Contract sprayers and growers with small, steep or wet fields need to treat crops where a tractor can't go and a knapsack is too slow. They need a crop-spraying multirotor drone that one person can unload from a pickup, fill, fly and pack away again without tools. It works in short flights all day. It lands on rough ground beside the field, and is wetted by its own spray, rinsed with a hose and left in the sun. Expect 0 to 40 °C, dust, fertiliser salts and common crop chemicals.

Operators already own packs and chargers, so the battery is given: 12 cells, 44.4 V, 22 Ah, 172 mm wide, 109 mm high, 232 mm long, about 6.1 kg. It has a latch pocket low in each end and a plug socket in its rear end. It must be changed by hand between flights.

The maker is a small firm with printing, sheet-metal work, machining and an assembly bench. Its suppliers offer moulding of plastics and rubber, casting, extrusion, composites, welding, circuit boards and finishing.

| Need | Target or limit |
|---|---|
| Yearly volume | 100 |
| Spray load | 16 L, 16 kg |
| Mass with battery, tank empty | 25 kg at most |
| Full thrust | at least 1.8 times the loaded weight |
| Hover with a full tank | at least 6 min |
| Width in flight, over the propellers | 2.7 m at most |
| Packed size | 1.1 m wide, 0.9 m long, 0.95 m high at most |
| Spray output at 3 bar | at least 4 L/min |
| Treated swath | at least 4 m |
| Hard landing, fully loaded | three times its weight |
| Packing up and battery change | by hand, no tools |

# The design

**What it has to lift**

The battery, the liquid and the 2.7 m width set the scale. My parts add up to about 28.7 kg with an empty tank, which is over the limit, so I size for that: 44.7 kg loaded, or 439 N.

I take a direct-drive outrunner of 100 rpm/V, rated 3.4 N m and 5.7 N m at its peak, with a 780 mm propeller. I estimate 150 N of thrust at the peak. Six rotors would hover at 73 N each, and 5.7 × 73/150 = 2.8 N m is 82 % of the rating before any gust. Eight hover at 55 N and 2.1 N m, so I want eight.

Eight arms don't fit. For 780 mm discs to pass each other with 50 mm between them, their shafts must stand 830/(2 sin 22.5°) = 1,084 mm from the centre. Even with no arm pointing straight sideways, the craft is then 2.78 m wide. With six arms at 828 mm the shafts are 828 mm apart, the discs clear by 48 mm, and the width is 2 × (828 + 390) = 2,436 mm. The other two rotors hang further in on the side arms, at 698 mm. Their shafts are 771 mm from the front and rear ones, so a second 780 mm disc would overlap in plan. At 678 mm they clear by 42 mm.

Front and rear motors hang under their arms. The side tip motors stand on top, which puts 190 mm between the two overlapping discs of a side arm. Hung below, they would leave only 70 mm.

**Arms that thrust holds shut**

Each arm folds down about a 6 mm pin, 32 mm under the tube's axis. Thrust then presses the two square flanges together above the pin, and the lock only has to hold the arm up on the ground. If the arm folded upward, thrust would open the joint and the lock would carry the flight load.

The side arms are the worst case. At the same speed the smaller rotor gives about 150 × (678/780)⁴ = 86 N. The fold sees 150 × 0.458 + 86 × 0.328 = 97 N m. Over the 57 mm from pin to flange top, that is about 1.7 kN, or 30 MPa in the pin's double shear.

A hollow cone on a hand lever draws two half cones together. Disc springs press friction washers on the knuckle with 2.2 kN. At a friction of 0.36 and a mean radius of 4.7 mm, two faces give about 7.5 N m. Dry, that holds a front or rear arm (about 6.2 N m) wherever it is let go; wet washers must still reach 0.30, which isn't measured yet. A side arm needs about 10 N m, so it sinks against the brake and is pushed home by hand.

Folded, an arm's heel bears on the fork's floor as far as 18 mm from the pin. A shove of 200 N at the motor gives 200 × 0.458 = 92 N m, or 5.1 kN there, and bends the floor's 18 × 11 mm tongue to about 155 MPa. A stop only 7 mm from the pin would take 13 kN, which could crack the fork.

The tubes are 39.9 mm outside and 36 mm inside, and of phenolic laminate, save the side arms' inner pair. Carbon would be several times stiffer, but in salty spray it corrodes any aluminium clamp whose anodising is scratched. I pay in stiffness. Where a side arm leaves the hub, the moment is 150 × 0.691 + 86 × 0.561 = 152 N m, or 72 MPa. A static test at 1.5 times that, 228 N m, puts 108 MPa on the inner tube, about where phenolic laminate breaks. So these two are glass-epoxy, which should bear about 200 MPa and adds 32 g a tube. At the phenolic's modulus, near 8 GPa, 150 N would lift the tip of a plain tube by about 50 mm.

**One ring for arms, legs and electronics**

Two flat plates with clamps between them would also hold six tubes, but would need a separate wall to keep water out. I turn and mill one 6061 ring, 282 mm across and 26 mm high. The tubes lie in half bores from below, held by caps with four M4 screws each. The 152 N m pulls the inner pair with 152/0.035 = 4.3 kN, 2.2 kN a screw, against about 3.9 kN at yield. A dowel sets each tube's roll and keeps it in.

An ASA dome closes the top on an O-ring, and a drained aluminium pan closes the belly round the power board.

**Propellers that fold**

A tip blade weighs about 85 g with its centre 170 mm out. At 3,850 rpm it pulls with 0.085 × 0.17 × 403² = 2.35 kN; I use 2.4 kN. A pivot held at one end would bend under that, so it sits in a yoke below and a bridge above. The M4 screw through it only clamps. The blade's eye sees 2,400/(16 × 6) = 25 MPa before its notch; overspeed and fatigue tests must clear it. Blades are PA6-GF30, moulded over bronze bushes: 1,600 a year in four shapes, whose twist would be slow to mill.

**Legs that carry the tank**

Four 20 mm tubes lean in by 22°, from a skid track of 702 mm to the hub. The tank hangs between them by four ears, so its weight goes up the legs and not through the belly. In a landing at three times the weight each leg takes 329 N. With the hub end taken as a hinge, the cross bar holds it in with (329 × 0.242 − 180 × 0.065)/0.467 = 145 N, where 180 N is its share of tank, battery and liquid. The leg bends most just above the tank's hanger: 329 × 0.145 − 145 × 0.225 + 180 × 0.032 = 21 N m, or 58 MPa.

The tank is rotomoulded HDPE with a 3 mm wall. A blow mould is hard to justify for 100 a year. Rotomoulding holds only about 1 %, so slots in the hangers and battery plate, and oversize holes in the pump bracket, take that up.

**Spraying**

Six flat-fan tips give 0.8 L/min each at 3 bar, 4.8 L/min in all. That is 24 W of hydraulic power, from a bought 150 W diaphragm pump rated at 5 L/min. Two tips sit on the front cross bar and four on the booms, the outermost about 974 mm from the middle. Each boom folds up into a clip on its leg. Spread, it rests on a heel, and a plunger stops it from rising into the inboard rotor.

**How the pieces are made**

At 100 craft a year, the loaded clamps, motor carriers and bells are milled or turned from 6061, which needs no moulds. Motor shafts and blade pivots are turned from 303 stainless. Sheet-metal parts are laser-cut 5052, apart from a stainless brake plate. Small, lightly loaded clamps are printed in PA12. Tubes are bought ground, sawn and drilled. Motor active parts, bearings, controllers, pump, fittings and screws are bought.

**Leads and assembly**

Two 25 mm² leads run from one keyed plug to the power board. Each drive has a 12 AWG pair and a signal cable inside its arm, with a wave of slack on both sides of the fold. Slit rubber bungs go in after threading and shut the tubes toward the hub.

Motors, arms and hub are built up first. The tank goes onto the right gear, the left gear closes on it, and the airframe is bolted on top. Booms, harness, flight electronics, dome and propellers follow. A tip controller comes out from under its cover without soldering. The battery is lowered between flared rails and pushed back under a fixed tongue, and a turn button holds its front.

**Check against the brief**

- Volume, 100: few moulds, but 12,400 milled or turned pieces a year, whose shop hours must be worked out.
- 16 L: to be tested by filling; I estimate 16.9 L to the brim.
- 25 kg empty: missed, at about 28.7 kg. No small change saves 3.7 kg, so the buyer must say: will 22.6 kg without the battery do, or do I rework the craft down to 25 kg?
- Thrust: to be tested. The six tip rotors alone give 900/439 = 2.05 times the weight. All eight drives at their peak draw 480 A, which the plug carries for only 10 s; beyond that, the flight controller limits them to 320 A, by the current that the battery reports. That leaves about (900 + 2 × 86) × (320/480)^(2/3) = 818 N, or 1.86 times the weight, which the thrust test must confirm.
- Hover: to be tested. Ideal power is 378 W a rotor; at 70 % rotor and 85 % drive efficiency all eight take 5.1 kW, and 80 % of 977 Wh lasts 9 min. Overlap and the smaller discs will shorten that.
- Width in flight: met, 2,436 mm of 2,700.
- Packed size: met, about 955 × 775 × 840 mm of 1,100 × 900 × 950, with the side arms pushed fully down.
- Spray output: the tips pass 4.8 L/min, over the 4 asked; the pump's curve must show that flow at 3 bar plus the hoses' loss.
- Swath: to be tested in the rotors' wash.
- Hard landing: not shown. The 58 MPa is for a level landing; the load with one skid down first must be worked out, and the legs thickened if it asks for that, before a drop test.
- No tools: met once straps are added. Levers, plungers and the battery button work by hand, but the blades must be tied to the arms, with eight hook-and-loop straps that aren't in the model yet.
- Heat, sun, dust, salts and chemicals: open; tubes, tank and seals need soak and ageing tests.
- Unloading by one person: open, at 22.6 kg without the battery; it needs marked grips and a trial lift.

Weak spots: the arms are flexible, and need a check against the flight controller's tuning and a static test at 1.5 times their moment at the hub. The under-slung blade tips pass the fold's clamp lug by 5.8 mm in plan, and I estimate that a hard stop in a gust flexes them to within 10 mm of the tube. That is too close, so those motors must hang lower; a flex test has to show how far, and the folded rear blades must still clear the tank. A folded arm's stop takes a shove but not a person's weight, so nobody may lean on it. The motors are open to air and water, so they need coated windings and sealed bearings, neither specified yet, then a salt and hose test. There is no stop button; pulling the battery plug is the hard stop. That means reaching past turning propellers, so the pilot must first disarm the drives by radio. If the link is lost, the flight controller is set to land and disarm them itself; until the propellers stand still, nobody goes near.

Open points, not yet in the model below; all hold up its release:
- blade gap, with its flex test
- weight, with the buyer's answer
- blade straps and marked grips
- motor coating and bearing seals

design.py (build123d, millimetres) builds the pieces and their assembly, and ends with product, the parts list, where each made piece names the folder of its shop programs. Its other words: bodies: what moves as one, the first standing still; joins: how the copies of a body hold; joints: a tree, each at 0 in the pose drawn; stops: copies that meet at the end of a range; followers: pushed along until they touch; cables: drawn only; order: each copy with the way it comes from, and how far; show: about six seconds of the product at work; limbs: a latch, tab or flap that bends as part of its piece; carries: the load of its use; yearly: how many are made in a year; spec: the ratings, loads, sizes and flows of such a product; drives: what moves each axis; tools: tool points with their payload; balances: it walks, flies, swims or balances. Part 1 of 5:

FILE: design.py
"""Crop-spraying multirotor: six folding arms, eight rotors, a 16 litre tank and a six-nozzle boom. The nose points to -y."""
import math
from collections import defaultdict, namedtuple

from build123d import *


# ---- Layout
ARM_Z, TIP_R, INBOARD_R, FOLD_R = 620, 828, 698, 370
ARMS, SIDE_ARMS = (0, 60, 120, 180, 240, 300), (0, 180)
GAPS = tuple(a + 30 for a in ARMS)
ARM_D, ARM_WALL, ARM_ROOT_R = 40, 2, 78
TUBE_D, TUBE_WALL = 20, 1.5  # legs, skids, cross bars and booms
TUBE_PLAY, PRINT_PLAY = 0.1, 0.1  # the tubes are bought ground this much under size; printed bores are this much over
SLIP, SLIT, PRESS, LEAD_IN = 0.04, 1.5, 0.04, 0.6
SQUEEZE, LEAD_SEAL_SQUEEZE = 0.2, 0.5  # how far rubber is drawn into what it seals against; the thick seals round a pod's leads
CORD, CORD_ROOM_W, CORD_ROOM_H = 2.5, 3.4, 2  # O-rings, and the room in which they are squeezed by a fifth
CLEAR = {3: 3.4, 4: 4.5, 5: 5.5}
PITCH = {3: 0.5, 4: 0.7, 5: 0.8, 6: 1}
TAP_PILOT, TAP_CLEAR = 2.3, 3.2  # for 2.9 thread-forming screws in nylon

# ---- Hub, with z = 0 on the arms' axes
HUB_R, HUB_H, HUB_EDGE_H, HUB_TOP_R = 141, 26, 12, 128
HUB_ROOM_R, HUB_BORE_R, HUB_TAB_T = 97, 66, 6
ROOT_POCKET = (18, 42)  # round each tube's end; the floor inside it stays a closed ring against the arms' bending
ROOT_PIN_R, ROOT_PIN_D, ROOT_PIN_L = 104, 5, 8  # a dowel clocks each arm and keeps it in
ROOT_PIN_PRESS = 0.02  # its hole is reamed this much under size, as only the fit holds the ISO 2338 m6 dowel up
BUNG_R, BUNG_T, BUNG_SLIT = 110, 4, 0.2
SCALLOP_R, SCALLOP_AT, SCALLOP_FLOOR, LEDGE_R = 60, 187, 8, 137
CAP_FROM, CAP_L, CAP_W, CAP_WALL, CAP_EAR, CAP_GAP = 97, 40, 62, 3, 9, 0.5
CAP_SCREWS = [(x, y) for x in (5, 29) for y in (-26, 26)]
PAN_R, PAN_H, PAN_WALL, PAN_FLANGE_R, PAN_FLANGE_T, PAN_SCREW_R = 85, 27, 2.5, 96, 3, 90.5
GLANDS = {222: 225, 270: 312, 330: 292, 30: 345}  # by azimuth: the way that its elbow points, so that no cable hangs into the battery's way
GLAND_R, GLAND_BEND, GLAND_NUT_L, DRAIN_R, DRAINS, PAN_DRAIN_D = 70, 18, 12, 78, (0, 90, 180, 250), 3
LEAD_D, LEAD_WAYS, LEAD_WAY_D, LEAD_WAY_Z = 10, (263.5, 276.5), 14, -12  # 25 mm2 battery leads, plus and minus, and the holes in the pan, which their lugs pass
BOARD_R, BOARD_T, BOARD_POST_H, BOARD_SCREW_R = 60, 3.5, 8, 52  # six planes of 6 oz make it thick, so its headers are surface-mounted
BOARD_SCREWS = (30, 150, 210, 330)
DRIVE_SOCKETS = {(0, -1): -12.5, (0, 1): 12.5, (60, 0): 60, (120, 0): 120, (180, -1): 167.5, (180, 1): 192.5, (240, 0): 240, (300, 0): 300}  # by arm and side: azimuth
DRIVE_SOCKET_R, THROTTLE_R, XT_PITCH, XT_HOLE = 45, 55, 7.2, 4.5  # XT60
INLETS, INLET_HOLE = [(-10, -18), (10, -18)], 8  # for two press-fit terminals
OUTLETS = {222: (-36.5, -33), 270: (36.5, -33), 330: (29, -19), 30: (29, 19)}  # by gland: its header on the board
CONTROL_HEADERS, RADIO_HEADER = [(-29.5, -19), (-27, -4.5), (-22.5, -19)], (-36.5, 33)
DECK_R, DECK_T, DECK_POST_R, DECK_POST_H, DECK_POSTS = 90, 2, 83, 25, (30, 150, 210, 330)
GNSS_X, RADIO_Y, PAD_T = 62, 62, 3
RADIO_SCREWS, RADIO_THREAD_L = [(x, y) for x in (-15, 15) for y in (-13, 13)], 6
CONTROLLER_PORTS, MAST_X, MAST_T, MAST_W, MAST_KNEE, MAST_H, MAST_TOP = (-13.5, -4.5, 4.5, 13.5), 30, 7, 12, 24, 78, 22
SEAL_R = (225 + CORD) / 2  # the dome's O-ring
DOME_R, DOME_SINK, DOME_T, DOME_FLANGE_R, DOME_SCREW_R = 112, 7, 2, 127, 120
DOME_SCREWS = range(0, 360, 20)
BLISTER_X, BLISTER_R, BLISTER_Z, BLISTER_SLOPE, BLISTER_EDGE, BLISTER_BLEND, DOME_DRAFT = 76, 30, 77, 42, 3, 4, 3
ANTENNA_AZ, ANTENNA_RISE, ANTENNA_STUB, ANTENNA_L, ANTENNA_BEND = (70, 110), 31, 27, 126, 54
CAMERA_Y, CAMERA_Z, CAMERA_TILT, CAMERA_W, CAMERA_H, CAMERA_D, CAMERA_WALL = -206, 630, 10, 108, 42, 27, 2.5
CAMERA_LID_T, CAMERA_LAMP_X, CAMERA_SCREWS = 2, 36, [(-18, 11), (18, 11)]
STAY_T, STAY_BEND_R, STAY_W, STAY_RISE, STAY_FROM, STAY_SCREWS = 3, 3, 46, 28, -102, [(-12, -112), (12, -112)]

# ---- Arm fold, with x = 0 in the joint's plane
SOCKET_L, SOCKET_D, SOCKET_FLOOR, SOCKET_WAY, SOCKET_WAY_EDGE = 62, 46, 14, 32, 1
FLANGE_W, FLANGE_T, FLANGE_CORNER, COVE_R, COVE_END = 50, 12, 13, 5, 155  # the sleeve blends into the flange, from its top down to this angle
PINCH_W, PINCH_FROM, PINCH_LOW, PINCH_Z, PINCH_X, PINCH_CORNER, BLEND = 12, 26, -33, -29, (36, 56), 4, 5.5
PIN_Z, PIN_D, KNUCKLE_R, HEEL, KNUCKLE_W, FOLD_RANGE = -32, 6, 6.3, 7, 22, 90
FOLD_STOP_L, FOLD_STOP_W = 18, 18  # how far from the pin the folded arm's heel bears on the fork's floor, and how wide
PIN_L, BRAKE_D, BRAKE_WASHER_T, BRAKE_PLATE_T, BRAKE_PLAY = 55, 12.5, 1, 2, 0.5  # friction washers on the knuckle's flanks: 7.5 N m at 2.2 kN
BRAKE_BUSH_D, BRAKE_BUSH_L, BRAKE_SPRINGS_H = 8, 13, 4.3  # disc springs under the pin's head press them through a bush that slides in one cheek
TOP_SCREWS_X, SIDE_SCREW_X = (32, 50), 44
CONE_R, CONE_TOP, CONE_EDGE, TONGUE, TONGUE_W, TONGUE_Z = 10.5, 34, 2.5, 5.5, 10, 19
SAW_D, SAW_END_X, SAW_Z = 40, 42, -39
LOCK_Z, LOCK_R, LOCK_H, LOCK_TURNS, LOCK_OFF_TURNS = 32, 15, 9, 4, 12  # four turns free the arm

# ---- Motor pod, with the motor on its -z side and the arm toward -x
POD_R, POD_TOP, POD_LOW, POD_FACE, POD_FLOOR_T, POD_ROOM_R = 43.5, 12, -11, -7.5, 3, 39
POD_END, POD_NECK, POD_TUBE_END, POD_NECK_W, POD_EAR_T, POD_WAY = -97, -61, -64, 58, 16, 14
POD_SLIT_L, POD_PINCH = 24, [(x, y) for x in (-92, -84) for y in (-25.5, 25.5)]
POD_PIN_X, LAMP_X, LAMP_Z, LAMP_SCREW_Y = -80, -52, 19, 17
POD_SPARE_X, POD_PANEL_X, POD_PANEL_H, POD_RELIEF, POD_FLUTE_W = (-88, -72), (-76, -44), 12, 1, 3.2  # spare holes in the sleeve; the sunk panel and the flutes on each flank
POD_VENT_X, LAMP_SEAL_R = -34, (7 + CORD) / 2  # the motor's seat is open toward the arm, for air and to drain; an O-ring under the lamp
COVER_R, COVER_RIM_T, COVER_T, COVER_SCREW_R, COVER_SCREWS = 42.5, 4, 7, 37, (45, 135, 225, 315)
COVER_RINGS, COVER_LUG_Y = (20, 23.5, 27, 30.5), 13
GASKET_R, GASKET_T, GASKET_SQUEEZE, PLINTH = 41.3, 1.5, 0.35, (16, 38)  # the cover's gasket, and its plinth over the transistors
ESC_R, ESC_T, TRANSISTOR_H, HEAT_PAD_T, ESC_SCREW_Y = 29, 1.6, 2, 1, 24
ESC_Z = POD_TOP - (HEAT_PAD_T - SQUEEZE) - TRANSISTOR_H - ESC_T
PHASE_D, PHASE_ANGLES = 3.5, (-9, 0, 9)  # 14 AWG

# ---- Motor, with z = 0 on its mounting face
BASE_R, BASE_LIFT, BASE_T, BASE_PAD_R, BASE_PAD_T, MOUNT_R = 39.5, 2, 4, 27, 7, 22  # air reaches the vents under the lifted flange
VENT_R, VENT_W, VENT_ARC = 33, 7, 30
STATOR_BORE, STATOR_R, STATOR_Z, STATOR_H, SLOTS, POLES = 34, 38.5, 9, 18, 36, 42
BEARING_D, BEARING_OD, BEARING_W, BEARING_RING_D, BEARING_Z = 12, 24, 6, 15.8, (6.5, 23.5)  # 6901, clearance C3
SEAT_PRESS, PRELOAD_H = 0.015, 1.5  # the outer rings' fit, N7, which holds to 70 C, and beyond by its retaining compound; the wave spring as fitted
CARRIER_H = BEARING_Z[1] + BEARING_W
BELL_R, BELL_FROM, BELL_FLOOR, BELL_TOP, RING_R = 43, 4.5, 30.5, 36, 41.7
CROWN_R, CROWN_T, CROWN_FROM, CROWN_VENTS, CROWN_SAW_D, CROWN_VENT_R = 40, 2, 31.5, 10, 20, 35.5  # the crown is shut, and throws the air out through slots in its rim
SHAFT_SEAT_D, SHAFT_HEAD_D, SHAFT_HEAD_T, SHAFT_END, END_WASHER_T = 15, 19, 2, BEARING_Z[0] - PRELOAD_H, 1.2

# ---- Propeller
PIVOT_R, PIVOT_D, YOKE_T, SHIM_T, ROOT_T, ROOT_R, NECK_L, BLADE_RANGE = 35, 8, 13, 0.5, 6, 13, 16, 95
BRIDGE_W, BRIDGE_T, BRIDGE_EDGE, BRIDGE_RIB_W, BRIDGE_RIB_H, BRIDGE_LIFT = 20, 6, 2, 10, 1, 2
YOKE_SCREWS = [(x, y) for x in (-8, 8) for y in (-14, 14)]
PIVOT_SEATS, BLADE_BUSH_D = (3, 2.5), 10  # how deep each pivot sits in yoke and bridge; the bush in the blade's eye
BLADE_PLAY, DAMPER_R = 0.3, (13 + CORD) / 2  # an O-ring in the bridge presses each blade between its shims
BLADE_GAP = ROOT_T + 2 * SHIM_T + BLADE_PLAY
PIVOT_L, BRIDGE_TOP = BLADE_GAP + sum(PIVOT_SEATS), BLADE_GAP + BRIDGE_T + BRIDGE_RIB_H
# from the pivot, leading edge, trailing edge, pitch angle, thickness, rise of the winglet; the inner half is as thick as nylon moulds, and well cambered, so that it can't flap up to the arm
BLADE_ROWS = [(NECK_L, ROOT_R, -ROOT_R, 0, ROOT_T, 0), (30, 16, -19, 6, 6, 0), (48, 24, -32, 14, 6, 0), (68, 28, -41, 19, 6, 0), (98, 29, -42, 18, 6, 0),
              (200, 23, -31, 11, 5.2, 0), (300, 16, -21, 7.5, 2.9, 0), (335, 13, -17, 6.5, 2.1, 0), (347, 9, -16, 6, 2, 3), (355, 2, -14, 6, 1.8, 8)]
BLADE_LAND, BLADE_CAMBER, BLADE_DROOP, SMALL_BLADE = 1, 0.06, 18, 0.85  # the small blades have no winglet

# ---- Inboard motor's clamp, about the arm's axis
CAGE_L, CAGE_W, CAGE_LOW, CAGE_FLOOR_T, CAGE_WALL, SADDLE_T = 54, 58, -58, 5, 6, 3
CAGE_SCREWS = [(x, y) for x in (-22, 0, 22) for y in (-26, 26)]
CAGE_CAP_EAR, CAGE_PINS_X, SPACER_W, SPACER_H, ARM_TIE_X = 5, (-20, 0, 20), 52, 20, -86

# ---- Landing gear; s runs up a leg from the skid's axis
SKID_X, SKID_Z, SKID_L, FOAM_D, LEG_Y, LEG_LEAN = 351, 20, 750, 40, 66, 22
LEG_FULL = (ARM_Z - SKID_Z) / math.cos(math.radians(LEG_LEAN))
LEG_FROM, LEG_TO = 12, 640
HINGE_S, BAR_S, CRADLE_S, RUNG_S, HANGER_S, LEAD_CLIP_S, LEG_PIN_S, LEG_SPARE_S, LEG_TIE_S = 120, 144, 224, (272, 449), 387, 553, 620, 70, 178
FOOT_W, FOOT_L, FOOT_TOP, FOOT_NECK, FOOT_PINCH_Z, FOOT_SAW_D, FOOT_SAW = 27, 28, 38, 14, 31, 32, (25, 26)
FOAM_FROM, FOAM_L = LEG_Y + FOOT_L / 2 + 1, 285
RING_D, LUG_W, LUG_END, LUG_SCREW = 26, 10, 20, 16
RUNG_H, RUNG_T, RUNG_SCREW = 10, 4, 20
HANGER_H, HANGER_T, HANGER_KNEE, HANGER_END, HANGER_W = 14, 5, 20, 41, 16
HANGER_REACH, HANGER_SLOT = 32, (12, 6.2)  # from the leg's axis to the tank's upright bolt; the slot takes up 1 % of the tank's width
LEG_SCREWS, LEG_FLANGE_T = [(-11, -18), (-11, 18)], 6
TEE_W, TEE_END, BAR_END, TEE_SCREWS = 25, 42, 21, (16, 33)

# ---- Spray boom
BOOM_PIN_X, FORK_LOW, FORK_TOP, FORK_W, FORK_FLOOR, FORK_END, BOOM_TONGUE_T, BOOM_PIN_D = 22.5, -18, 8, 18, 13.5, 29, 7, 5
BOOM_HEEL = (-12, -17)  # where the tongue bears on the fork's floor, below the pin
BOOM_RISE, BOOM_RANGE, BOOM_COLLAR, BOOM_FROM, BOOM_TO, BOOM_SLEEVE_D, BOOM_SLEEVE_END, BOOM_SCREW_X = 4.5, 92.5, 14, 20, 658, 24, 62, 55
PLUNGER_AT, PLUNGER_D, PLUNGER_STROKE = (21, -11.5), 4, 5.5  # x and z in the fork's cheek: its pin locks the spread boom
CRADLE_H, CRADLE_MOUTH, PRONG_T, PRONG_L, PRONG_SLOT, PRONG_RANGE = 20, 18, 2.8, 18, 2.5, 3.7
INNER_NOZZLE_X, BOOM_NOZZLES, HOSE_DROP, HOSE_D, MAIN_D = 164, (340, 641), 26, 8, 12
RADAR_X, RADAR_Z, RADAR_T, RADAR_SCREWS = 209, 176, 2, [(x, y) for x in (-33, 33) for y in (-38, 38)]

# ---- Tank, battery and pump
TANK_WALL, TANK_EDGE, TANK_BLEND, TANK_BELT, TANK_FLOOR, TANK_DECK, TANK_TOP = 3, 8, 4, 352, 286, 419, 456
TANK_FRONT, TANK_REAR, TANK_INSET, EAR_INSET = -191, 305, 34, 14
EAR_T, EAR_HOLE_D, EAR_SLEEVE_D, EAR_WASHER, EAR_NICHE = 25, 12, 10, (20, 1.5), (17, 32)  # each ear rests on a wide washer; its niches' depth from the bolt, and their width
NECK_Y, NECK_D, NECK_TOP, COLLAR_R, COLLAR_TOP, MOUTH_D = 232, 100, 474, 58, 440, 94
OUTLET_Y, OUTLET_D, OUTLET_LOW, SUMP_LOW, DRAIN_D = 86, 32, 236, 260, 22
INSERT_R, INSERT_L, SENSOR_D, SENSOR_AT = 4, 10, 12, (-45, -20)
FLOAT_HOLE, FLOAT_SLOT, WASHER_T = 7, (12, 6), 1.2  # under wide washers, these take up 1 % of the distance between the tank's inserts
SHOULDER_X, CONDUIT_D, CONDUIT_RIB, CONDUIT_PITCH, CONDUIT_RIBS, CONDUIT_TURN = 116, 26, 1.8, 4.2, 30, -24
HOLDER_AT, HOLDER_GROOVE, HOLDER_W, HOLDER_T, HOLDER_MOUTH = (-5.5, 14, 25), 24, 10, 3, 22  # the conduit's axis from the holder's screw, and the groove that it holds
TRAY_T, TRAY_W, TRAY_Y = 2, 160, (-96, 168)
RAIL_X, RAIL_L, RAIL_H, RAIL_FLARE = 84, 44, 14, 10  # the plate's sides guide the battery down
TRAY_Z = TANK_DECK + TRAY_T
BATTERY_W, BATTERY_H, BATTERY_Y, BATTERY_CAP = 172, 109, (-100, 132), (14, 26)
STOP_W, STOP_H, STOP_SCREW, LATCH_FRONT, LATCH_CORNER = 48, 15, 20, 12, 9
STOP_REACH, STOP_LOW, POCKET_W, POCKET_DEPTH, STOP_PAD = 6, 7.3, 44, 9, (30, 8, 12)  # what holds the battery down, and the foam that takes up its length
STOP_GAP = 0.7 * STOP_PAD[1]
TRAY_INSERTS, LATCH_AT = [(x, y) for y in (-123, BATTERY_Y[1] + STOP_SCREW) for x in (-52, 52)], (0, BATTERY_Y[0] - STOP_SCREW)
STOP_SCREWS, STOP_PEGS, STOP_PEG_D, STOP_PEG_GAP = TRAY_INSERTS[2:], [(-30, -13), (30, -13)], 6, 0.6  # pegs place the stop on the plate, and end this far over the tank
PUMP_Y, PUMP_Z, PUMP_TOP, PUMP_PORT, ELBOW_Y, METER_Y = -110, 192, 223, 42, -190, -30
PUMP_SCREWS = [(x, y) for x in (-8, 20) for y in (-18, 18)]
LATTICE_T, LATTICE_BEND_R, LATTICE_Y, LATTICE_W, LATTICE_TOP, SHELF_X, SHELF_END, ROOF_END = 2, 2, -165, 120, 277, (-16, 60), -56, -108
ROOF_SCREWS, POST_AT = [(-50, -141), (50, -141)], (40, -66)
SOCKET_IN, SOCKET_OUT = 10, 24  # push-in fittings: a hose ends 10 from the centre, the mouth lies at 24

CUT = Mode.SUBTRACT
X, Y, Z = Vector(1, 0, 0), Vector(0, 1, 0), Vector(0, 0, 1)
# kind: drill, tap, ream or flat (a spot face); blind: it ends inside the piece
Bore = namedtuple("Bore", "at along d depth kind blind", defaults=("drill", False))


def sin(degrees):
    return math.sin(math.radians(degrees))


def cos(degrees):
    return math.cos(math.radians(degrees))


def tan(degrees):
    return math.tan(math.radians(degrees))


def polar(r, degrees):
    return r * cos(degrees), r * sin(degrees)


def spun(point, degrees):
    return point[0] * cos(degrees) - point[1] * sin(degrees), point[0] * sin(degrees) + point[1] * cos(degrees)


def on_leg(s, out=0):
    """x and z of a point s up the right-hand leg and out from its axis."""
    x, z = spun((out, s), LEG_LEAN)
    return SKID_X + x, SKID_Z + z


def rod(a, b, d, mode=Mode.ADD):
    a, b = Vector(a), Vector(b)
    add(Solid.make_cylinder(d / 2, (b - a).length, Plane(a, z_dir=b - a)), mode=mode)


def slab(xs, ys, zs, mode=Mode.ADD, edge=0):
    (x0, x1), (y0, y1), (z0, z1) = sorted(xs), sorted(ys), sorted(zs)
    box = Solid.make_box(x1 - x0, y1 - y0, z1 - z0, Plane((x0, y0, z0)))
    add(box.fillet(edge, box.edges()) if edge else box, mode=mode)


def both(width):
    return -width / 2, width / 2


def turned(profile, mode=Mode.ADD, at=Plane.XY):
    """Revolves the (radius, z) corners about the plane's z."""
    face = Face(Wire.make_polygon([(r, 0, z) for r, z in profile]))
    add(at.location * Solid.revolve(face, 360, Axis.Z), mode=mode)


def hexagon(across, z0, z1, mode=Mode.ADD, at=Plane.XY):
    with BuildSketch(at.offset(z0)) as six:
        RegularPolygon(across / 2, 6, major_radius=False)
    extrude(six.sketch, amount=z1 - z0, dir=at.z_dir, mode=mode)


def drilled(bores):
    add([Solid.make_cylinder(b.d / 2, b.depth, Plane(b.at, z_dir=b.along)) for b in bores], mode=CUT)


def cord_room(r, at):
    """Cuts an O-ring's room, from at upward."""
    inner, outer = r - CORD_ROOM_W / 2, r + CORD_ROOM_W / 2
    turned([(inner, 0), (outer, 0), (outer, CORD_ROOM_H), (inner, CORD_ROOM_H)], CUT, Plane(at))


def lead_in(at, out, d):
    """Chamfers the mouth of a bore."""
    turned([(0, -LEAD_IN), (d / 2, -LEAD_IN), (d / 2 + LEAD_IN, 0), (0, 0)], CUT, Plane(at, z_dir=out))


def led_bore(a, b, d):
    """A bore from a to b with a lead-in at both ends."""
    rod(a, b, d, CUT)
    lead_in(a, Vector(a) - Vector(b), d)
    lead_in(b, Vector(b) - Vector(a), d)


def pinch(at, along, width, beyond=0, d=3):
    """A screw's way across a slit: clear up to the slit, tapped beyond it, and on through a blend."""
    return [Bore(Vector(at), along, CLEAR[d], width / 2), Bore(Vector(at), along, d, width + beyond, "tap")]


def corners(sketch, near, within=1.5):
    """The sketch's corners that lie near the given points."""
    return [v for v in sketch.vertices() if any(math.dist((v.X, v.Y), p) < within for p in near)]


def creases(solid):
    """The edges at which two faces meet at an angle."""
    sides = defaultdict(list)
    for face in solid.faces():
        for edge in face.edges():
            sides[edge].append(face.normal_at(edge @ 0.5))
    return [edge for edge, normals in sides.items() if normals[0].get_angle(normals[-1]) > 1]


def across_y(y):
    """A sketch plane with x to the right and z up; it extrudes toward -y."""
    return Plane.XZ.offset(-y)


def cut_tube(d, wall, length, bores=()):
    with BuildPart() as tube:
        with BuildSketch():
            Circle(d / 2)
            Circle(d / 2 - wall, mode=CUT)
        extrude(amount=length)
        if bores:
            drilled(bores)
    return tube.part


def ground_tube(d, wall, length, bores):
    return cut_tube(d - TUBE_PLAY, wall - TUBE_PLAY / 2, length, bores)


# ======== Hub and nose

HUB_PROFILE = [(HUB_BORE_R, 0), (HUB_R, 0), (HUB_R, HUB_EDGE_H), (HUB_TOP_R, HUB_H), (HUB_ROOM_R, HUB_H), (HUB_ROOM_R, HUB_TAB_T), (HUB_BORE_R, HUB_TAB_T)]
LEG_TOP_X = on_leg(LEG_FULL)[0]
HUB_BORES = (
    [Bore((*spun((CAP_FROM + x, y), a), 0), Z, 4, 9, "tap", True) for a in ARMS for x, y in CAP_SCREWS]
    + [Bore((side * (LEG_TOP_X + x), fore * LEG_Y + y, 0), Z, 4, 9, "tap", True) for side in (-1, 1) for fore in (-1, 1) for x, y in LEG_SCREWS]
    + [Bore((x, y, 0), Z, 4, 9, "tap", True) for x, y in STAY_SCREWS]
    + [Bore((*polar(PAN_SCREW_R, a), 0), Z, 3, HUB_TAB_T, "tap") for a in GAPS]
    + [Bore((*polar(DECK_POST_R, a), 0), Z, 3, HUB_TAB_T, "tap") for a in DECK_POSTS]
    + [Bore((*polar(ROOT_PIN_R, a), HUB_H), -Z, ROOT_PIN_D - ROOT_PIN_PRESS, HUB_H - ARM_D / 2 + 1, "ream") for a in ARMS]
    + [Bore((*polar(DOME_SCREW_R, a), HUB_H), -Z, 3, 7, "tap", a not in ARMS) for a in DOME_SCREWS])
ROOT_POCKET_R = ARM_ROOT_R - 2 + ROOT_POCKET[0] / 2


def make_hub():
    with BuildPart() as hub:
        turned(HUB_PROFILE)
        with BuildSketch():
            with PolarLocations(ROOT_POCKET_R, len(ARMS)):
                RectangleRounded(*ROOT_POCKET, 4)
        extrude(amount=HUB_TAB_T, mode=CUT)
        for a in ARMS:
            rod((*polar(ROOT_POCKET_R, a), 0), (*polar(HUB_R + 5, a), 0), ARM_D, CUT)
        cord_room(SEAL_R, (0, 0, HUB_H - CORD_ROOM_H))
        for a in GAPS:  # scallops: open at nose and tail, with a ledge over each leg
            floor = 0 if a % 180 == 90 else SCALLOP_FLOOR
            rod((*polar(SCALLOP_AT, a), floor), (*polar(SCALLOP_AT, a), HUB_H), 2 * SCALLOP_R, CUT)
        with BuildSketch():
            with PolarLocations(LEDGE_R + 10, len(GAPS), GAPS[0]):
                Rectangle(20, 80)
        extrude(amount=HUB_H, mode=CUT)
        drilled(HUB_BORES)
    return hub.part


def half_clamp(length, width, wall, ear, blend, up):
    """Half a ring on the arm tube with two ears, along x from 0; up is 1 above the tube and -1 below it."""
    outside = ARM_D / 2 + wall
    with BuildSketch(Plane.YZ) as section:
        Circle(outside)
        Rectangle(width, 2 * (CAP_GAP + ear))
        y = math.sqrt(outside**2 - (CAP_GAP + ear) ** 2)
        fillet(corners(section, [(s * y, up * (CAP_GAP + ear)) for s in (-1, 1)]), blend)
        Circle(ARM_D / 2, mode=CUT)
        with Locations((0, up * (CAP_GAP - width / 2))):
            Rectangle(2 * width, width, mode=CUT)
    extrude(section.sketch, amount=length, dir=X)


ROOT_CAP_BORES = [b for x, y in CAP_SCREWS for b in (Bore((x, y, -ARM_D / 2), Z, 8, ARM_D / 2 - CAP_GAP - CAP_EAR, "flat", True), Bore((x, y, -CAP_GAP - CAP_EAR), Z, CLEAR[4], CAP_EAR))]


def make_root_cap():
    with BuildPart() as cap:
        half_clamp(CAP_L, CAP_W, CAP_WALL, CAP_EAR, BLEND, -1)
        drilled(ROOT_CAP_BORES)
    return cap.part


PAN_FLOOR = PAN_WALL - PAN_H
PAN_PROFILE = [(0, -PAN_H), (PAN_R - 1.5, -PAN_H), (PAN_R, 1.5 - PAN_H), (PAN_R, -PAN_FLANGE_T), (PAN_FLANGE_R, -PAN_FLANGE_T), (PAN_FLANGE_R, 0),
               (PAN_R - PAN_WALL, 0), (PAN_R - PAN_WALL, PAN_FLOOR), (0, PAN_FLOOR)]
PAN_NOTCH_D = ARM_D + 0.6
PAN_BORES = ([Bore((*polar(PAN_SCREW_R, a), 0), -Z, CLEAR[3], PAN_FLANGE_T) for a in GAPS]
             + [Bore((*polar(BOARD_SCREW_R, a), PAN_FLOOR), -Z, 4.2, PAN_WALL) for a in BOARD_SCREWS]
             + [Bore((*polar(GLAND_R, a), PAN_FLOOR), -Z, 12.2, PAN_WALL) for a in GLANDS]
             + [Bore((*polar(DRAIN_R, a), PAN_FLOOR), -Z, PAN_DRAIN_D, PAN_WALL) for a in DRAINS]
             + [Bore((*polar(PAN_R, a), LEAD_WAY_Z), -Vector(*polar(1, a)), LEAD_WAY_D, PAN_WALL + 1) for a in LEAD_WAYS])


def make_belly_pan():
    with BuildPart() as pan:
        turned(PAN_PROFILE)
        for a in ARMS:
            rod((*polar(60, a), 0), (*polar(PAN_FLANGE_R + 5, a), 0), PAN_NOTCH_D, CUT)
        drilled(PAN_BORES)
    return pan.part


def make_power_board():
    with BuildPart() as board:
        with BuildSketch():
            Circle(BOARD_R)
            with Locations(*[polar(BOARD_SCREW_R, a) for a in BOARD_SCREWS]):
                Circle(1.6, mode=CUT)
            with Locations(*INLETS):
                Circle(INLET_HOLE / 2, mode=CUT)
            with Locations(*[spun((DRIVE_SOCKET_R, y), a) for a in DRIVE_SOCKETS.values() for y in both(XT_PITCH)]):
                Circle(XT_HOLE / 2, mode=CUT)
        extrude(amount=BOARD_T)
    return board.part


DECK_WAYS = (52, 128, 232, 308)
DECK_WAY_R = 52


def make_deck():
    with BuildPart() as deck:
        with BuildSketch():
            Circle(DECK_R)
            with Locations(*[polar(DECK_POST_R, a) for a in DECK_POSTS], (-MAST_X, 0), (MAST_X, 0), *[(x, RADIO_Y + y) for x, y in RADIO_SCREWS]):
                Circle(CLEAR[3] / 2, mode=CUT)
            with Locations(*[polar(DECK_WAY_R, a) for a in DECK_WAYS]):
                Circle(13, mode=CUT)
            with Locations((0, -62)):
                SlotOverall(44, 26, mode=CUT)
        extrude(amount=DECK_T)
    return deck.part


def make_compass_mast():
    """Straddles the flight controller and lifts the compass into the top of the dome, away from the motors' current."""
    outer, inner = MAST_X + MAST_T / 2, MAST_X - MAST_T / 2
    half = [(MAST_TOP / 2 - 2, MAST_H - 3), (inner + 3, MAST_KNEE), (inner + 3, 14), (inner, 10), (inner, 0), (outer, 0), (outer, MAST_KNEE + 1), (MAST_TOP / 2 + 1, MAST_H)]
    with BuildPart() as mast:
        with BuildSketch(Plane.XZ):
            Polygon(*half, *[(-x, z) for x, z in half[::-1]], align=None)
        extrude(amount=MAST_W / 2, both=True)
        drilled([Bore((x, 0, 0), Z, TAP_PILOT, 9) for x in both(2 * MAST_X)])
    return mast.part


def make_damping_pad():
    with BuildPart() as pad:
        with BuildSketch():
            RectangleRounded(34, 34, 4)
        extrude(amount=PAD_T)
    return pad.part


def dome_form(inset, low):
    """The dome as a solid, inset from its outside, from z = low up: a ball with a flat-topped blister over each satellite receiver."""
    r = DOME_R - inset
    with BuildPart() as blister:
        foot = BLISTER_R + (BLISTER_Z - 10) * tan(DOME_DRAFT) - inset
        turned([(0, 0), (foot, 0), (foot - 110 * tan(DOME_DRAFT), 110), (0, 110)], at=Plane((BLISTER_X, 0, 10)))
        top = Plane((BLISTER_X, 0, BLISTER_Z), z_dir=(sin(BLISTER_SLOPE), 0, cos(BLISTER_SLOPE))).offset(-inset)
        split(bisect_by=top, keep=Keep.BOTTOM)
        fillet(blister.faces().sort_by(Axis.Z)[-1].edges(), BLISTER_EDGE - inset)
    with BuildPart() as form:
        with BuildSketch(Plane.YZ):
            with Locations((0, -DOME_SINK)):
                Circle(r)
            with Locations((0, low)):
                Rectangle(r, r, align=Align.MIN, mode=Mode.INTERSECT)
        revolve()
        for a in (0, 180):
            add(Rot(0, 0, a) * blister.part)
        fillet([edge for edge in creases(form.solid()) if edge.center().Z > 5], BLISTER_BLEND + inset)
    return form.part


def antenna_way(azimuth):
    return Vector(*polar(cos(ANTENNA_RISE), azimuth), sin(ANTENNA_RISE))


DOME_BORES = ([Bore((*polar(DOME_SCREW_R, a), DOME_T), -Z, CLEAR[3], DOME_T) for a in DOME_SCREWS]
              + [Bore(antenna_way(a) * DOME_R - Z * DOME_SINK, -antenna_way(a), 6.5, DOME_T + 1) for a in ANTENNA_AZ])


def make_dome():
    outside, inside = dome_form(0, 0), dome_form(DOME_T, -1)
    with BuildPart() as dome:
        Cylinder(DOME_FLANGE_R, DOME_T, align=(Align.CENTER, Align.CENTER, Align.MIN))
        add(outside)
        add(inside, mode=CUT)
        drilled(DOME_BORES)
    return dome.part


CAMERA_PLACE = Pos(0, CAMERA_Y, CAMERA_Z) * Rot(90 + CAMERA_TILT, 0, 0)  # its z looks ahead, its y up


def camera_outline(inset, plane):
    w, h = CAMERA_W / 2, CAMERA_H / 2
    half = [(w - 6, -h), (w, 8 - h), (w, 3), (w - 13, h)]
    with BuildSketch(plane) as outline:
        Polygon(*half, *[(-x, y) for x, y in half[::-1]], align=None)
        fillet(outline.vertices(), 5)
        if inset:
            offset(amount=-inset)
    return outline.sketch


def make_camera_housing():
    front = CAMERA_D - CAMERA_WALL
    with BuildPart() as housing:
        extrude(camera_outline(0, Plane.XY), amount=CAMERA_D)
        chamfer(housing.faces().sort_by(Axis.Z)[-1].edges(), 1.5)
        extrude(camera_outline(CAMERA_WALL, Plane.XY), amount=front, mode=CUT)
        for side in (-1, 1):  # a raised chin under each lamp
            with BuildSketch(Plane.XY.offset(CAMERA_D - 2)):
                Polygon(*[(side * x, y) for x, y in ((16, -19), (46, -19), (44, -12), (23, -12))[::side]], align=None)
            extrude(amount=4.5)
            rod((side * CAMERA_LAMP_X, 0, front - 10), (side * CAMERA_LAMP_X, 0, CAMERA_D), 23)
            rod((side * CAMERA_LAMP_X, 0, 0), (side * CAMERA_LAMP_X, 0, CAMERA_D + 3), 19.2, CUT)
        rod((0, -3, front - 8), (0, -3, CAMERA_D), 20)
        rod((0, -3, 0), (0, -3, CAMERA_D), 16.2, CUT)
        for x, y in CAMERA_SCREWS:
            rod((x, y, CAMERA_LID_T), (x, y, front), 7)
            rod((x, y, 0), (x, y, 12), TAP_PILOT, CUT)
    return housing.part


STAY_BEND = 90 - CAMERA_TILT
STAY_KNEE = CAMERA_Y + (CAMERA_Z - ARM_Z) * tan(CAMERA_TILT) + STAY_T / cos(CAMERA_TILT)  # where the inner faces of strap and back meet
STAY_WAY = (0, 8, 9)  # the cable's hole in the back: x, y and diameter


def make_camera_stay():
    """A strap under the hub's nose; its bent-up end is the camera's back. Drawn where it sits."""
    up, back = Vector(-sin(CAMERA_TILT), cos(CAMERA_TILT)), Vector(-cos(CAMERA_TILT), -sin(CAMERA_TILT))
    knee = Vector(STAY_KNEE, ARM_Z)
    heel, top = knee + Vector(-STAY_T * tan(STAY_BEND / 2), -STAY_T), knee + up * STAY_RISE
    with BuildPart() as stay:
        with BuildSketch(Plane.YZ) as side:
            Polygon(*[(p[0], p[1]) for p in map(tuple, ((STAY_FROM, ARM_Z), knee, top, top + back * STAY_T, heel, (STAY_FROM, ARM_Z - STAY_T)))], align=None)
            fillet(corners(side, [tuple(knee)[:2]]), STAY_BEND_R)
            fillet(corners(side, [tuple(heel)[:2]], 0.5), STAY_BEND_R + STAY_T)
        extrude(amount=STAY_W / 2, both=True)
        drilled([Bore((x, y, ARM_Z), -Z, CLEAR[4], STAY_T) for x, y in STAY_SCREWS])
        with BuildSketch(Plane(CAMERA_PLACE)):
            with Locations(*CAMERA_SCREWS):
                Circle(CLEAR[3] / 2)
            with Locations(STAY_WAY[:2]):
                Circle(STAY_WAY[2] / 2)
        extrude(amount=-STAY_T, mode=CUT)
    return stay.part


def make_camera_lid():
    with BuildPart() as lid:
        extrude(camera_outline(CAMERA_WALL + 0.2, Plane.XY), amount=CAMERA_LID_T)
        drilled([Bore((x, y, 0), Z, CLEAR[3], CAMERA_LID_T) for x, y in CAMERA_SCREWS] + [Bore((*STAY_WAY[:2], 0), Z, STAY_WAY[2], CAMERA_LID_T)])
    return lid.part


# ======== Arms

ARM_PIN_D = 3.2


def socket_pins(at, way):
    """The four radial screws of a fold socket, in a tube that lies along z with its top toward x."""
    return ([Bore((ARM_D / 2, 0, at + way * x), -X, ARM_PIN_D, ARM_WALL + 1) for x in TOP_SCREWS_X]
            + [Bore((0, s * ARM_D / 2, at + way * SIDE_SCREW_X), -s * Y, ARM_PIN_D, ARM_WALL + 1) for s in (-1, 1)])


INNER_TUBE_L = FOLD_R - SOCKET_FLOOR - ARM_ROOT_R
OUTER_TUBE_R = FOLD_R + SOCKET_FLOOR
OUTER_TUBE_L = TIP_R + POD_TUBE_END - OUTER_TUBE_R
POD_PIN_AT = TIP_R + POD_PIN_X - OUTER_TUBE_R
LEAD_HOLE_R, LEAD_HOLE_D = INBOARD_R - 68, 18  # an XT60 plug passes
INNER_TUBE_BORES = socket_pins(FOLD_R - ARM_ROOT_R, -1) + [Bore((ARM_D / 2, 0, ROOT_PIN_R - ARM_ROOT_R), -X, ROOT_PIN_D + 0.05, ARM_WALL + 1)]
OUTER_TUBE_BORES = socket_pins(-SOCKET_FLOOR, 1) + [Bore((ARM_D / 2, 0, POD_PIN_AT), -X, ARM_PIN_D, ARM_WALL + 1)]
SIDE_TUBE_BORES = (socket_pins(-SOCKET_FLOOR, 1) + [Bore((-ARM_D / 2, 0, POD_PIN_AT), X, ARM_PIN_D, ARM_WALL + 1)]
                   + [Bore((ARM_D / 2, 0, INBOARD_R + x - OUTER_TUBE_R), -X, ARM_PIN_D, ARM_WALL + 1) for x in CAGE_PINS_X]
                   + [Bore((-ARM_D / 2, 0, LEAD_HOLE_R - OUTER_TUBE_R), X, LEAD_HOLE_D, 7)])


def make_inner_arm_tube():
    return ground_tube(ARM_D, ARM_WALL, INNER_TUBE_L, INNER_TUBE_BORES)


def make_side_inner_tube():  # of glass-epoxy, as the side arms' moment at the hub is too much for phenolic
    return make_inner_arm_tube()


def make_outer_arm_tube():
    return ground_tube(ARM_D, ARM_WALL, OUTER_TUBE_L, OUTER_TUBE_BORES)


def make_side_arm_tube():
    return ground_tube(ARM_D, ARM_WALL, OUTER_TUBE_L, SIDE_TUBE_BORES)


WIRES = ((4, "red silicone", -3.6, 0), (4, "black silicone", 3.6, 0), (3, "white plastic", 0, 5))  # 12 AWG supply pair; throttle, 12 V and ground: size, finish, y, z
WIRE_SHIFT = 7.4  # a side arm's two sets lie this far to each side


def bung(sides):
    """Shuts an arm's tube round its leads, so that no water runs from the fold into the hub. Each lead is laid in through a slit, which the tube squeezes shut."""
    with BuildPart() as disc:
        with BuildSketch():
            Circle(ARM_D / 2 - ARM_WALL + LEAD_SEAL_SQUEEZE)
            for d, _, y, z in WIRES:
                with Locations(*[(z, y + WIRE_SHIFT * side) for side in sides]):
                    Circle(d / 2, mode=CUT)
                    Rectangle(ARM_D, BUNG_SLIT, align=(Align.MIN if z else Align.MAX, Align.CENTER), mode=CUT)
        extrude(amount=BUNG_T)
    return disc.part


def make_arm_bung():
    return bung((0,))


def make_side_arm_bung():
    return bung((-1, 1))


SOCKET_BORES = ([Bore((x, 0, SOCKET_D / 2), -Z, 3, 4, "tap") for x in TOP_SCREWS_X]
                + [Bore((SIDE_SCREW_X, s * SOCKET_D / 2, 0), -s * Y, 3, 4, "tap") for s in (-1, 1)]
                + [b for x in PINCH_X for b in pinch((x, -PINCH_W / 2, PINCH_Z), Y, PINCH_W)])
FORK_Y = (-KNUCKLE_W / 2 - BRAKE_WASHER_T, KNUCKLE_W / 2 + BRAKE_WASHER_T + BRAKE_PLATE_T + BRAKE_PLAY)
FORK_BORES = [Bore((0, FLANGE_W / 2, PIN_Z), -Y, PIN_D, FLANGE_W, "ream"), Bore((0, FLANGE_W / 2, PIN_Z), -Y, BRAKE_BUSH_D, FLANGE_W / 2 - FORK_Y[1], "ream")]
KNUCKLE_PIN_BORE = Bore((0, -KNUCKLE_W / 2, PIN_Z), Y, PIN_D, KNUCKLE_W, "ream")
LOCK_BORE = Bore((0, 0, CONE_TOP), -Z, 5, CONE_TOP - SOCKET_WAY / 2 + 1, "tap")


COVE_ENDS = [(FLANGE_T + COVE_R, (SOCKET_D / 2 + COVE_R) * sin(a), (SOCKET_D / 2 + COVE_R) * cos(a)) for a in both(2 * COVE_END)]


def cove(flange):
    """The blend round the sleeve on this flange; it runs out round, on either side of the pinch lug."""
    with BuildPart() as blend:
        with BuildSketch(Plane.YZ.offset(FLANGE_T)) as collar:
            Circle(SOCKET_D / 2 + COVE_R)
            add(flange, mode=Mode.INTERSECT)
            Rectangle(PINCH_W, -PINCH_LOW, align=(Align.CENTER, Align.MAX))
            fillet(corners(collar, [(y, -FLANGE_W / 2) for y in both(PINCH_W)]), BLEND)
        extrude(amount=COVE_R)
        add(Solid.revolve(Face(Wire.make_circle(COVE_R, Plane(COVE_ENDS[1], z_dir=X.cross(Vector(COVE_ENDS[1]))))), 2 * COVE_END, Axis.X), mode=CUT)
        add([Pos(end) * Solid.make_sphere(COVE_R) for end in COVE_ENDS], mode=CUT)
    return blend.part


def fold_socket(knuckle_w):
    """What both halves of a fold share: flange, slit sleeve, half cone and a knuckle of this width."""
    with BuildSketch(Plane.YZ.offset(FLANGE_T)) as sleeve:
        Circle(SOCKET_D / 2)
        with Locations((0, PINCH_LOW / 2)):
            Rectangle(PINCH_W, -PINCH_LOW)
        z = -math.sqrt(SOCKET_D**2 - PINCH_W**2) / 2
        fillet(corners(sleeve, [(y, z) for y in both(PINCH_W)]), BLEND)
    extrude(sleeve.sketch, amount=SOCKET_L - FLANGE_T)
    with BuildSketch(Plane.YZ) as flange:
        Rectangle(FLANGE_W, FLANGE_W)
        fillet(flange.vertices().group_by(Axis.Y)[-1], FLANGE_CORNER)
    extrude(flange.sketch, amount=FLANGE_T)
    add(cove(flange.sketch_local))
    with BuildSketch(across_y(FLANGE_W)) as relief:
        with Locations(((FLANGE_T + PINCH_FROM) / 2, -FLANGE_W / 2 - 10)):
            RectangleRounded(PINCH_FROM - FLANGE_T, 20, 3.5)
    extrude(relief.sketch, amount=2 * FLANGE_W, mode=CUT)
    with BuildSketch(across_y(PINCH_W)) as lug:  # rounds the pinch lug's corners
        with Locations(((PINCH_FROM + SOCKET_L) / 2, PINCH_LOW)):
            Rectangle(SOCKET_L - PINCH_FROM, 2 * PINCH_CORNER)
            RectangleRounded(SOCKET_L - PINCH_FROM, 3 * PINCH_CORNER, PINCH_CORNER, align=(Align.CENTER, Align.MIN), mode=CUT)
    extrude(lug.sketch, amount=2 * PINCH_W, mode=CUT)
    with BuildSketch(across_y(knuckle_w / 2)) as knuckle:
        with Locations((FLANGE_T / 2, PIN_Z)):
            Rectangle(FLANGE_T, 2 * HEEL)
        with Locations((0, PIN_Z)):
            RectangleRounded(2 * KNUCKLE_R, 2 * KNUCKLE_R, KNUCKLE_R - 1)
    extrude(knuckle.sketch, amount=knuckle_w)
    slab((HEEL, FOLD_STOP_L), both(FOLD_STOP_W), (2 - SOCKET_D / 2, PIN_Z - HEEL))  # lengthens the heel, and backs the fork's floor
    half = Face(Wire.make_polygon([(0, r, z) for r, z in ((0, FLANGE_W / 2), (-CONE_R, FLANGE_W / 2), (-CONE_R, CONE_TOP - CONE_EDGE), (CONE_EDGE - CONE_R, CONE_TOP), (0, CONE_TOP))]))
    add(Solid.revolve(half, 180, Axis.Z))
    turned([(0, 0), (SOCKET_WAY / 2 + SOCKET_WAY_EDGE, 0), (SOCKET_WAY / 2, SOCKET_WAY_EDGE), (SOCKET_WAY / 2, SOCKET_FLOOR), (ARM_D / 2, SOCKET_FLOOR), (ARM_D / 2, SOCKET_L - 0.5),
            (ARM_D / 2 + 0.5, SOCKET_L), (0, SOCKET_L)], CUT, Plane.YZ)
    with BuildSketch(across_y(SLIT / 2)) as slit:
        SlotCenterPoint((SOCKET_L, SAW_Z), (SAW_END_X, SAW_Z), SAW_D)
    extrude(slit.sketch, amount=SLIT, mode=CUT)
    drilled(SOCKET_BORES)


def make_inner_fold_socket():
    with BuildPart() as socket:
        fold_socket(FLANGE_W)
        slab((-HEEL, HEEL), FORK_Y, (-FLANGE_W / 2, PIN_Z - HEEL), CUT)  # the fork; its floor stops the folded arm
        slab((HEEL, FOLD_STOP_L), both(FOLD_STOP_W), (PIN_Z, PIN_Z - FOLD_STOP_L))  # takes the floor down to the heel's end
        slab((-TONGUE, 0), both(TONGUE_W), (TONGUE_Z, CONE_TOP))  # takes the lock's screw
        drilled([*FORK_BORES, LOCK_BORE])
    return socket.part


def make_outer_fold_socket():
    with BuildPart() as socket:
        fold_socket(KNUCKLE_W)
        slab((0, TONGUE + 0.3), both(TONGUE_W + 0.4), (0, CONE_TOP), CUT)
        drilled([KNUCKLE_PIN_BORE])
    return socket.part


def make_brake_plate():
    """Spreads the bush's push over a friction washer; its straight edge lies on the fork's floor, so it can't turn."""
    with BuildPart() as plate:
        with BuildSketch():
            Circle(BRAKE_D / 2)
            Rectangle(HEEL - 0.1, BRAKE_D, align=(Align.MIN, Align.CENTER))
            Circle(PIN_D / 2 + 0.1, mode=CUT)
        extrude(amount=BRAKE_PLATE_T)
    return plate.part


LOCK_MOUTH_R = CONE_R - CONE_EDGE + CONE_TOP - LOCK_Z
LOCK_PROFILE = [(2.5, 2.6), (LOCK_MOUTH_R - 2.6, 2.6), (LOCK_MOUTH_R, 0), (LOCK_R - 3, 0), (LOCK_R, 3), (LOCK_R, 4.5), (6, 5.5), (6, LOCK_H), (2.5, LOCK_H)]

def make_lock_cap():
    """Its hollow cone draws the sockets' half cones together."""
    with BuildPart() as cap:
        turned(LOCK_PROFILE)
    return cap.part


POD_FLOOR = POD_FACE + POD_FLOOR_T
POD_WAY_Z = POD_FLOOR + POD_WAY / 2 + 0.5
MOUNT_HOLES = [polar(MOUNT_R, a) for a in (45, 135, 225, 315)]
POD_BORES = (
    [Bore((*polar(COVER_SCREW_R, a), POD_TOP), -Z, 3, 7, "tap", True) for a in COVER_SCREWS]
    + [Bore((x, y, POD_FLOOR), -Z, CLEAR[4], POD_FLOOR_T) for x, y in MOUNT_HOLES]
    + [Bore((0, y, ESC_Z), -Z, 3, 8, "tap", True) for y in both(2 * ESC_SCREW_Y)]
    + [Bore((LAMP_X, y, LAMP_Z), -Z, 3, 7, "tap", True) for y in both(2 * LAMP_SCREW_Y)]
    + [Bore((LAMP_X, 0, LAMP_Z), -Z, 2 * LAMP_SEAL_R + CORD, CORD_ROOM_H, "flat", True), Bore((LAMP_X, 0, LAMP_Z), -Z, 6, LAMP_Z - 4), Bore((POD_PIN_X, 0, SOCKET_D / 2), -Z, 3, 4, "tap")]
    + [Bore((x, y, -ARM_D / 2), Z, 6, (ARM_D - POD_EAR_T) / 2, "flat", True) for x, y in POD_PINCH]
    + [b for x, y in POD_PINCH for b in pinch((x, y, -POD_EAR_T / 2), Z, POD_EAR_T, 1)]
    + [Bore((x, 0, SOCKET_D / 2), -Z, CLEAR[3], 4) for x in POD_SPARE_X]
    + [Bore((POD_TUBE_END, 0, POD_WAY_Z), X, POD_WAY, 27)])


def vent_slot(r, arc, width, angle):
    with BuildSketch() as slot:
        SlotArc(Edge.make_circle(r, start_angle=angle - arc / 2, end_angle=angle + arc / 2), width)
    return slot.sketch


def pod_room():
    with BuildSketch() as room:
        Circle(POD_ROOM_R)
        with Locations(*[polar(COVER_SCREW_R, a) for a in COVER_SCREWS]):
            Circle(4, mode=CUT)
        fillet(corners(room, [polar(POD_ROOM_R, a) for a in COVER_SCREWS], 5), 3.5)
    return room.sketch


GASKET_SEAT = POD_TOP - GASKET_T + GASKET_SQUEEZE


def make_motor_pod():
    with BuildPart() as pod:
        with BuildSketch(Plane.XY.offset(POD_LOW)) as plan:
            Circle(POD_R)
            with Locations((POD_NECK / 2, 0)):
                Rectangle(-POD_NECK, POD_NECK_W)
            fillet(corners(plan, [(-math.sqrt(POD_R**2 - POD_NECK_W**2 / 4), y) for y in both(POD_NECK_W)]), 20)
        extrude(amount=POD_TOP - POD_LOW)
        with BuildSketch(Plane.YZ.offset(POD_END)) as sleeve:
            Circle(SOCKET_D / 2)
            Rectangle(POD_NECK_W, POD_EAR_T)
            fillet(corners(sleeve, [(y, z) for y in both(math.sqrt(SOCKET_D**2 - POD_EAR_T**2)) for z in both(POD_EAR_T)]), BLEND)
        extrude(amount=POD_NECK - POD_END)
        slab((POD_NECK, 2 * LAMP_X - POD_NECK), both(SOCKET_D), (POD_TOP, LAMP_Z))
        turned([(0, 0), (ARM_D / 2 + 0.5, 0), (ARM_D / 2, 0.5), (ARM_D / 2, POD_TUBE_END - POD_END), (0, POD_TUBE_END - POD_END)], CUT, Plane.YZ.offset(POD_END))
        slab((POD_END, POD_END + POD_SLIT_L), both(2 * POD_NECK_W), both(SLIT), CUT)
        with BuildSketch(across_y(POD_NECK_W / 2), across_y(POD_RELIEF - POD_NECK_W / 2)):
            with Locations((sum(POD_PANEL_X) / 2, 0)):
                RectangleRounded(POD_PANEL_X[1] - POD_PANEL_X[0], POD_PANEL_H, 2)
            with Locations(*[(x + 4, 0) for x, y in POD_PINCH if y > 0]):
                Rectangle(POD_FLUTE_W, POD_EAR_T + 2)
        extrude(amount=POD_RELIEF, mode=CUT)
        extrude(Pos(0, 0, POD_FLOOR) * pod_room(), amount=POD_TOP - POD_FLOOR, mode=CUT)  # the controller's room
        rod((0, 0, GASKET_SEAT), (0, 0, POD_TOP), 2 * (GASKET_R + SQUEEZE), CUT)
        for y in both(2 * ESC_SCREW_Y):
            rod((0, y, POD_FLOOR), (0, y, ESC_Z), 7)
        rod((0, 0, POD_LOW), (0, 0, POD_FACE), 2 * BASE_R + 0.1, CUT)  # centres the motor
        slab((POD_NECK, POD_VENT_X), both(2 * POD_R), (POD_LOW, POD_FACE), CUT)
        extrude(Pos(0, 0, POD_FACE) * vent_slot(VENT_R, VENT_ARC, VENT_W, 0), amount=POD_FLOOR_T, mode=CUT)  # phase leads
        drilled(POD_BORES)
    return pod.part


def make_pod_gasket():
    room = pod_room()
    with BuildPart() as gasket:
        with BuildSketch():
            Circle(GASKET_R)
            add(room, mode=CUT)
            with Locations(*[polar(COVER_SCREW_R, a) for a in COVER_SCREWS]):
                Circle(CLEAR[3] / 2, mode=CUT)
        extrude(amount=GASKET_T)
    return gasket.part


def make_phase_seal():
    """Fills the slot in the pod's floor round the motor's three leads."""
    with BuildPart() as seal:
        extrude(vent_slot(VENT_R, VENT_ARC, VENT_W + 2 * LEAD_SEAL_SQUEEZE, 0), amount=POD_FLOOR_T)
        drilled([Bore((*polar(VENT_R, a), 0), Z, PHASE_D, POD_FLOOR_T) for a in PHASE_ANGLES])
    return seal.part


COVER_BORES = [Bore((*polar(COVER_SCREW_R, a), COVER_RIM_T), -Z, CLEAR[3], COVER_RIM_T) for a in COVER_SCREWS]
COVER_ROOM_R, COVER_ROOM_H, COVER_CROWN_R, GROOVE_W, GROOVE_H, COVER_LUG_H = 30, 4.5, 38.5, 2, 0.6, 4


def make_pod_cover():
    with BuildPart() as cover:
        turned([(COVER_ROOM_R, 0), (COVER_R, 0), (COVER_R, COVER_RIM_T), (COVER_CROWN_R, COVER_RIM_T), (COVER_CROWN_R, COVER_T), (0, COVER_T), (0, COVER_ROOM_H), (COVER_ROOM_R, COVER_ROOM_H)])
        with BuildSketch():  # takes the transistors' heat
            RectangleRounded(*PLINTH, 3)
        extrude(amount=COVER_ROOM_H)
        with BuildSketch(Plane.XY.offset(COVER_RIM_T)):
            with Locations(*[polar(COVER_SCREW_R, a) for a in COVER_SCREWS]):
                Circle(4.5)
        extrude(amount=COVER_T, mode=CUT)
        with BuildSketch(Plane.XY.offset(COVER_T)):  # cooling grooves
            for r in COVER_RINGS[::-1]:
                Circle(r + GROOVE_W / 2)
                Circle(r - GROOVE_W / 2, mode=CUT)
        extrude(amount=-GROOVE_H, mode=CUT)
        with BuildSketch(Plane.XY.offset(COVER_T)):
            with Locations(*[(0, y) for y in both(2 * COVER_LUG_Y)]):
                SlotOverall(16, 5)
        extrude(amount=COVER_LUG_H)
        drilled(COVER_BORES)
    return cover.part


CAGE_ACCESS_D, CAGE_WINDOWS_X, CAGE_WINDOW_W, CAGE_WINDOW_Z = 8, (-11, 11), 14, (-9, -51)
CAGE_FLOOR = CAGE_LOW + CAGE_FLOOR_T
ESC_EARS, ESC_EAR_T = [(y, CAGE_FLOOR + 10) for y in both(CAGE_W - CAGE_WALL)], 3  # y and z of the screws that hold the controller
CAGE_BORES = ([Bore((x, y, -CAP_GAP), -Z, 3, 8, "tap", True) for x, y in CAGE_SCREWS]
              + [Bore((-CAGE_L / 2, y, z), X, 3, 6, "tap", True) for y, z in ESC_EARS]
              + [Bore((x, y, -CAP_GAP), -Z, CAGE_ACCESS_D, ARM_D / 2 + 8, "flat") for x, y in MOUNT_HOLES]
              + [Bore((x, y, CAGE_LOW), Z, CLEAR[4], CAGE_FLOOR_T) for x, y in MOUNT_HOLES])


def make_inboard_cage():
    with BuildPart() as cage:
        slab(both(CAGE_L), both(CAGE_W), (CAGE_LOW, -CAP_GAP))
        with BuildSketch(Plane.YZ):
            Circle(ARM_D / 2)
            top = -ARM_D / 2 - SADDLE_T
            with Locations((0, (top + CAGE_FLOOR) / 2)):
                RectangleRounded(CAGE_W - 2 * CAGE_WALL, top - CAGE_FLOOR, 3.5)
        extrude(amount=CAGE_L, both=True, mode=CUT)
        with BuildSketch(Plane.XZ):
            with Locations(*[(x, sum(CAGE_WINDOW_Z) / 2) for x in CAGE_WINDOWS_X]):
                RectangleRounded(CAGE_WINDOW_W, CAGE_WINDOW_Z[0] - CAGE_WINDOW_Z[1], 3.5)
        extrude(amount=CAGE_W, both=True, mode=CUT)
        drilled(CAGE_BORES)
    return cage.part


CAGE_CAP_TOP = ARM_D / 2 + CAP_WALL
CAGE_CAP_BORES = (
    [b for x, y in CAGE_SCREWS for b in (Bore((x + CAGE_L / 2, y, ARM_D / 2), -Z, 6, ARM_D / 2 - CAP_GAP - CAGE_CAP_EAR, "flat", True),
                                         Bore((x + CAGE_L / 2, y, CAP_GAP + CAGE_CAP_EAR), -Z, CLEAR[3], CAGE_CAP_EAR))]
    + [Bore((x + CAGE_L / 2, y, CAGE_CAP_TOP), -Z, 10, CAGE_CAP_TOP - 5, "flat") for x in CAGE_WINDOWS_X for y in both(26)]
    + [Bore((x + CAGE_L / 2, 0, CAGE_CAP_TOP), -Z, 3, 4, "tap") for x in CAGE_PINS_X])


def make_inboard_cap():
    with BuildPart() as cap:
        half_clamp(CAGE_L, CAGE_W + 2, CAP_WALL, CAGE_CAP_EAR, BLEND, 1)
        drilled(CAGE_CAP_BORES)
    return cap.part


SPACER_BORES = [Bore((x, y, SPACER_H), -Z, CLEAR[4], SPACER_H) for x, y in MOUNT_HOLES]


def make_motor_spacer():
    with BuildPart() as spacer:
        with BuildSketch() as plan:
            Rectangle(SPACER_W, SPACER_W)
            chamfer(plan.vertices(), 8)
            Circle(17, mode=CUT)
        extrude(amount=SPACER_H)
        drilled(SPACER_BORES)
    return spacer.part


# ======== Motor and propeller

SEAT_R, STATOR_SEAT_R = (BEARING_OD - SEAT_PRESS) / 2, (STATOR_BORE - SLIP) / 2
CARRIER_OUTSIDE = [(STATOR_SEAT_R - 0.5, CARRIER_H), (STATOR_SEAT_R, CARRIER_H - 0.5), (STATOR_SEAT_R, STATOR_Z), (18.5, STATOR_Z), (18.5, BASE_PAD_T), (BASE_PAD_R, BASE_PAD_T),
                   (BASE_PAD_R, BASE_T), (BASE_R, BASE_T), (BASE_R, BASE_LIFT), (BASE_PAD_R, BASE_LIFT), (BASE_PAD_R, 0)]
CARRIER_INSIDE = [(SEAT_R + 0.5, 0), (SEAT_R, 0.5), (SEAT_R, BEARING_Z[0] + BEARING_W), (10.5, BEARING_Z[0] + BEARING_W), (10.5, BEARING_Z[1]), (SEAT_R, BEARING_Z[1]),
                  (SEAT_R, CARRIER_H - 0.5), (SEAT_R + 0.5, CARRIER_H)]
CARRIER_BORES = [Bore((x, y, 0), Z, 4, BASE_PAD_T, "tap") for x, y in MOUNT_HOLES]


def make_stator_carrier():
    with BuildPart() as carrier:
        turned(CARRIER_OUTSIDE + CARRIER_INSIDE)
        for a in range(0, 360, 60):
            extrude(vent_slot(VENT_R, VENT_ARC, VENT_W, a), amount=BASE_T, mode=CUT)
        drilled(CARRIER_BORES)
    return carrier.part
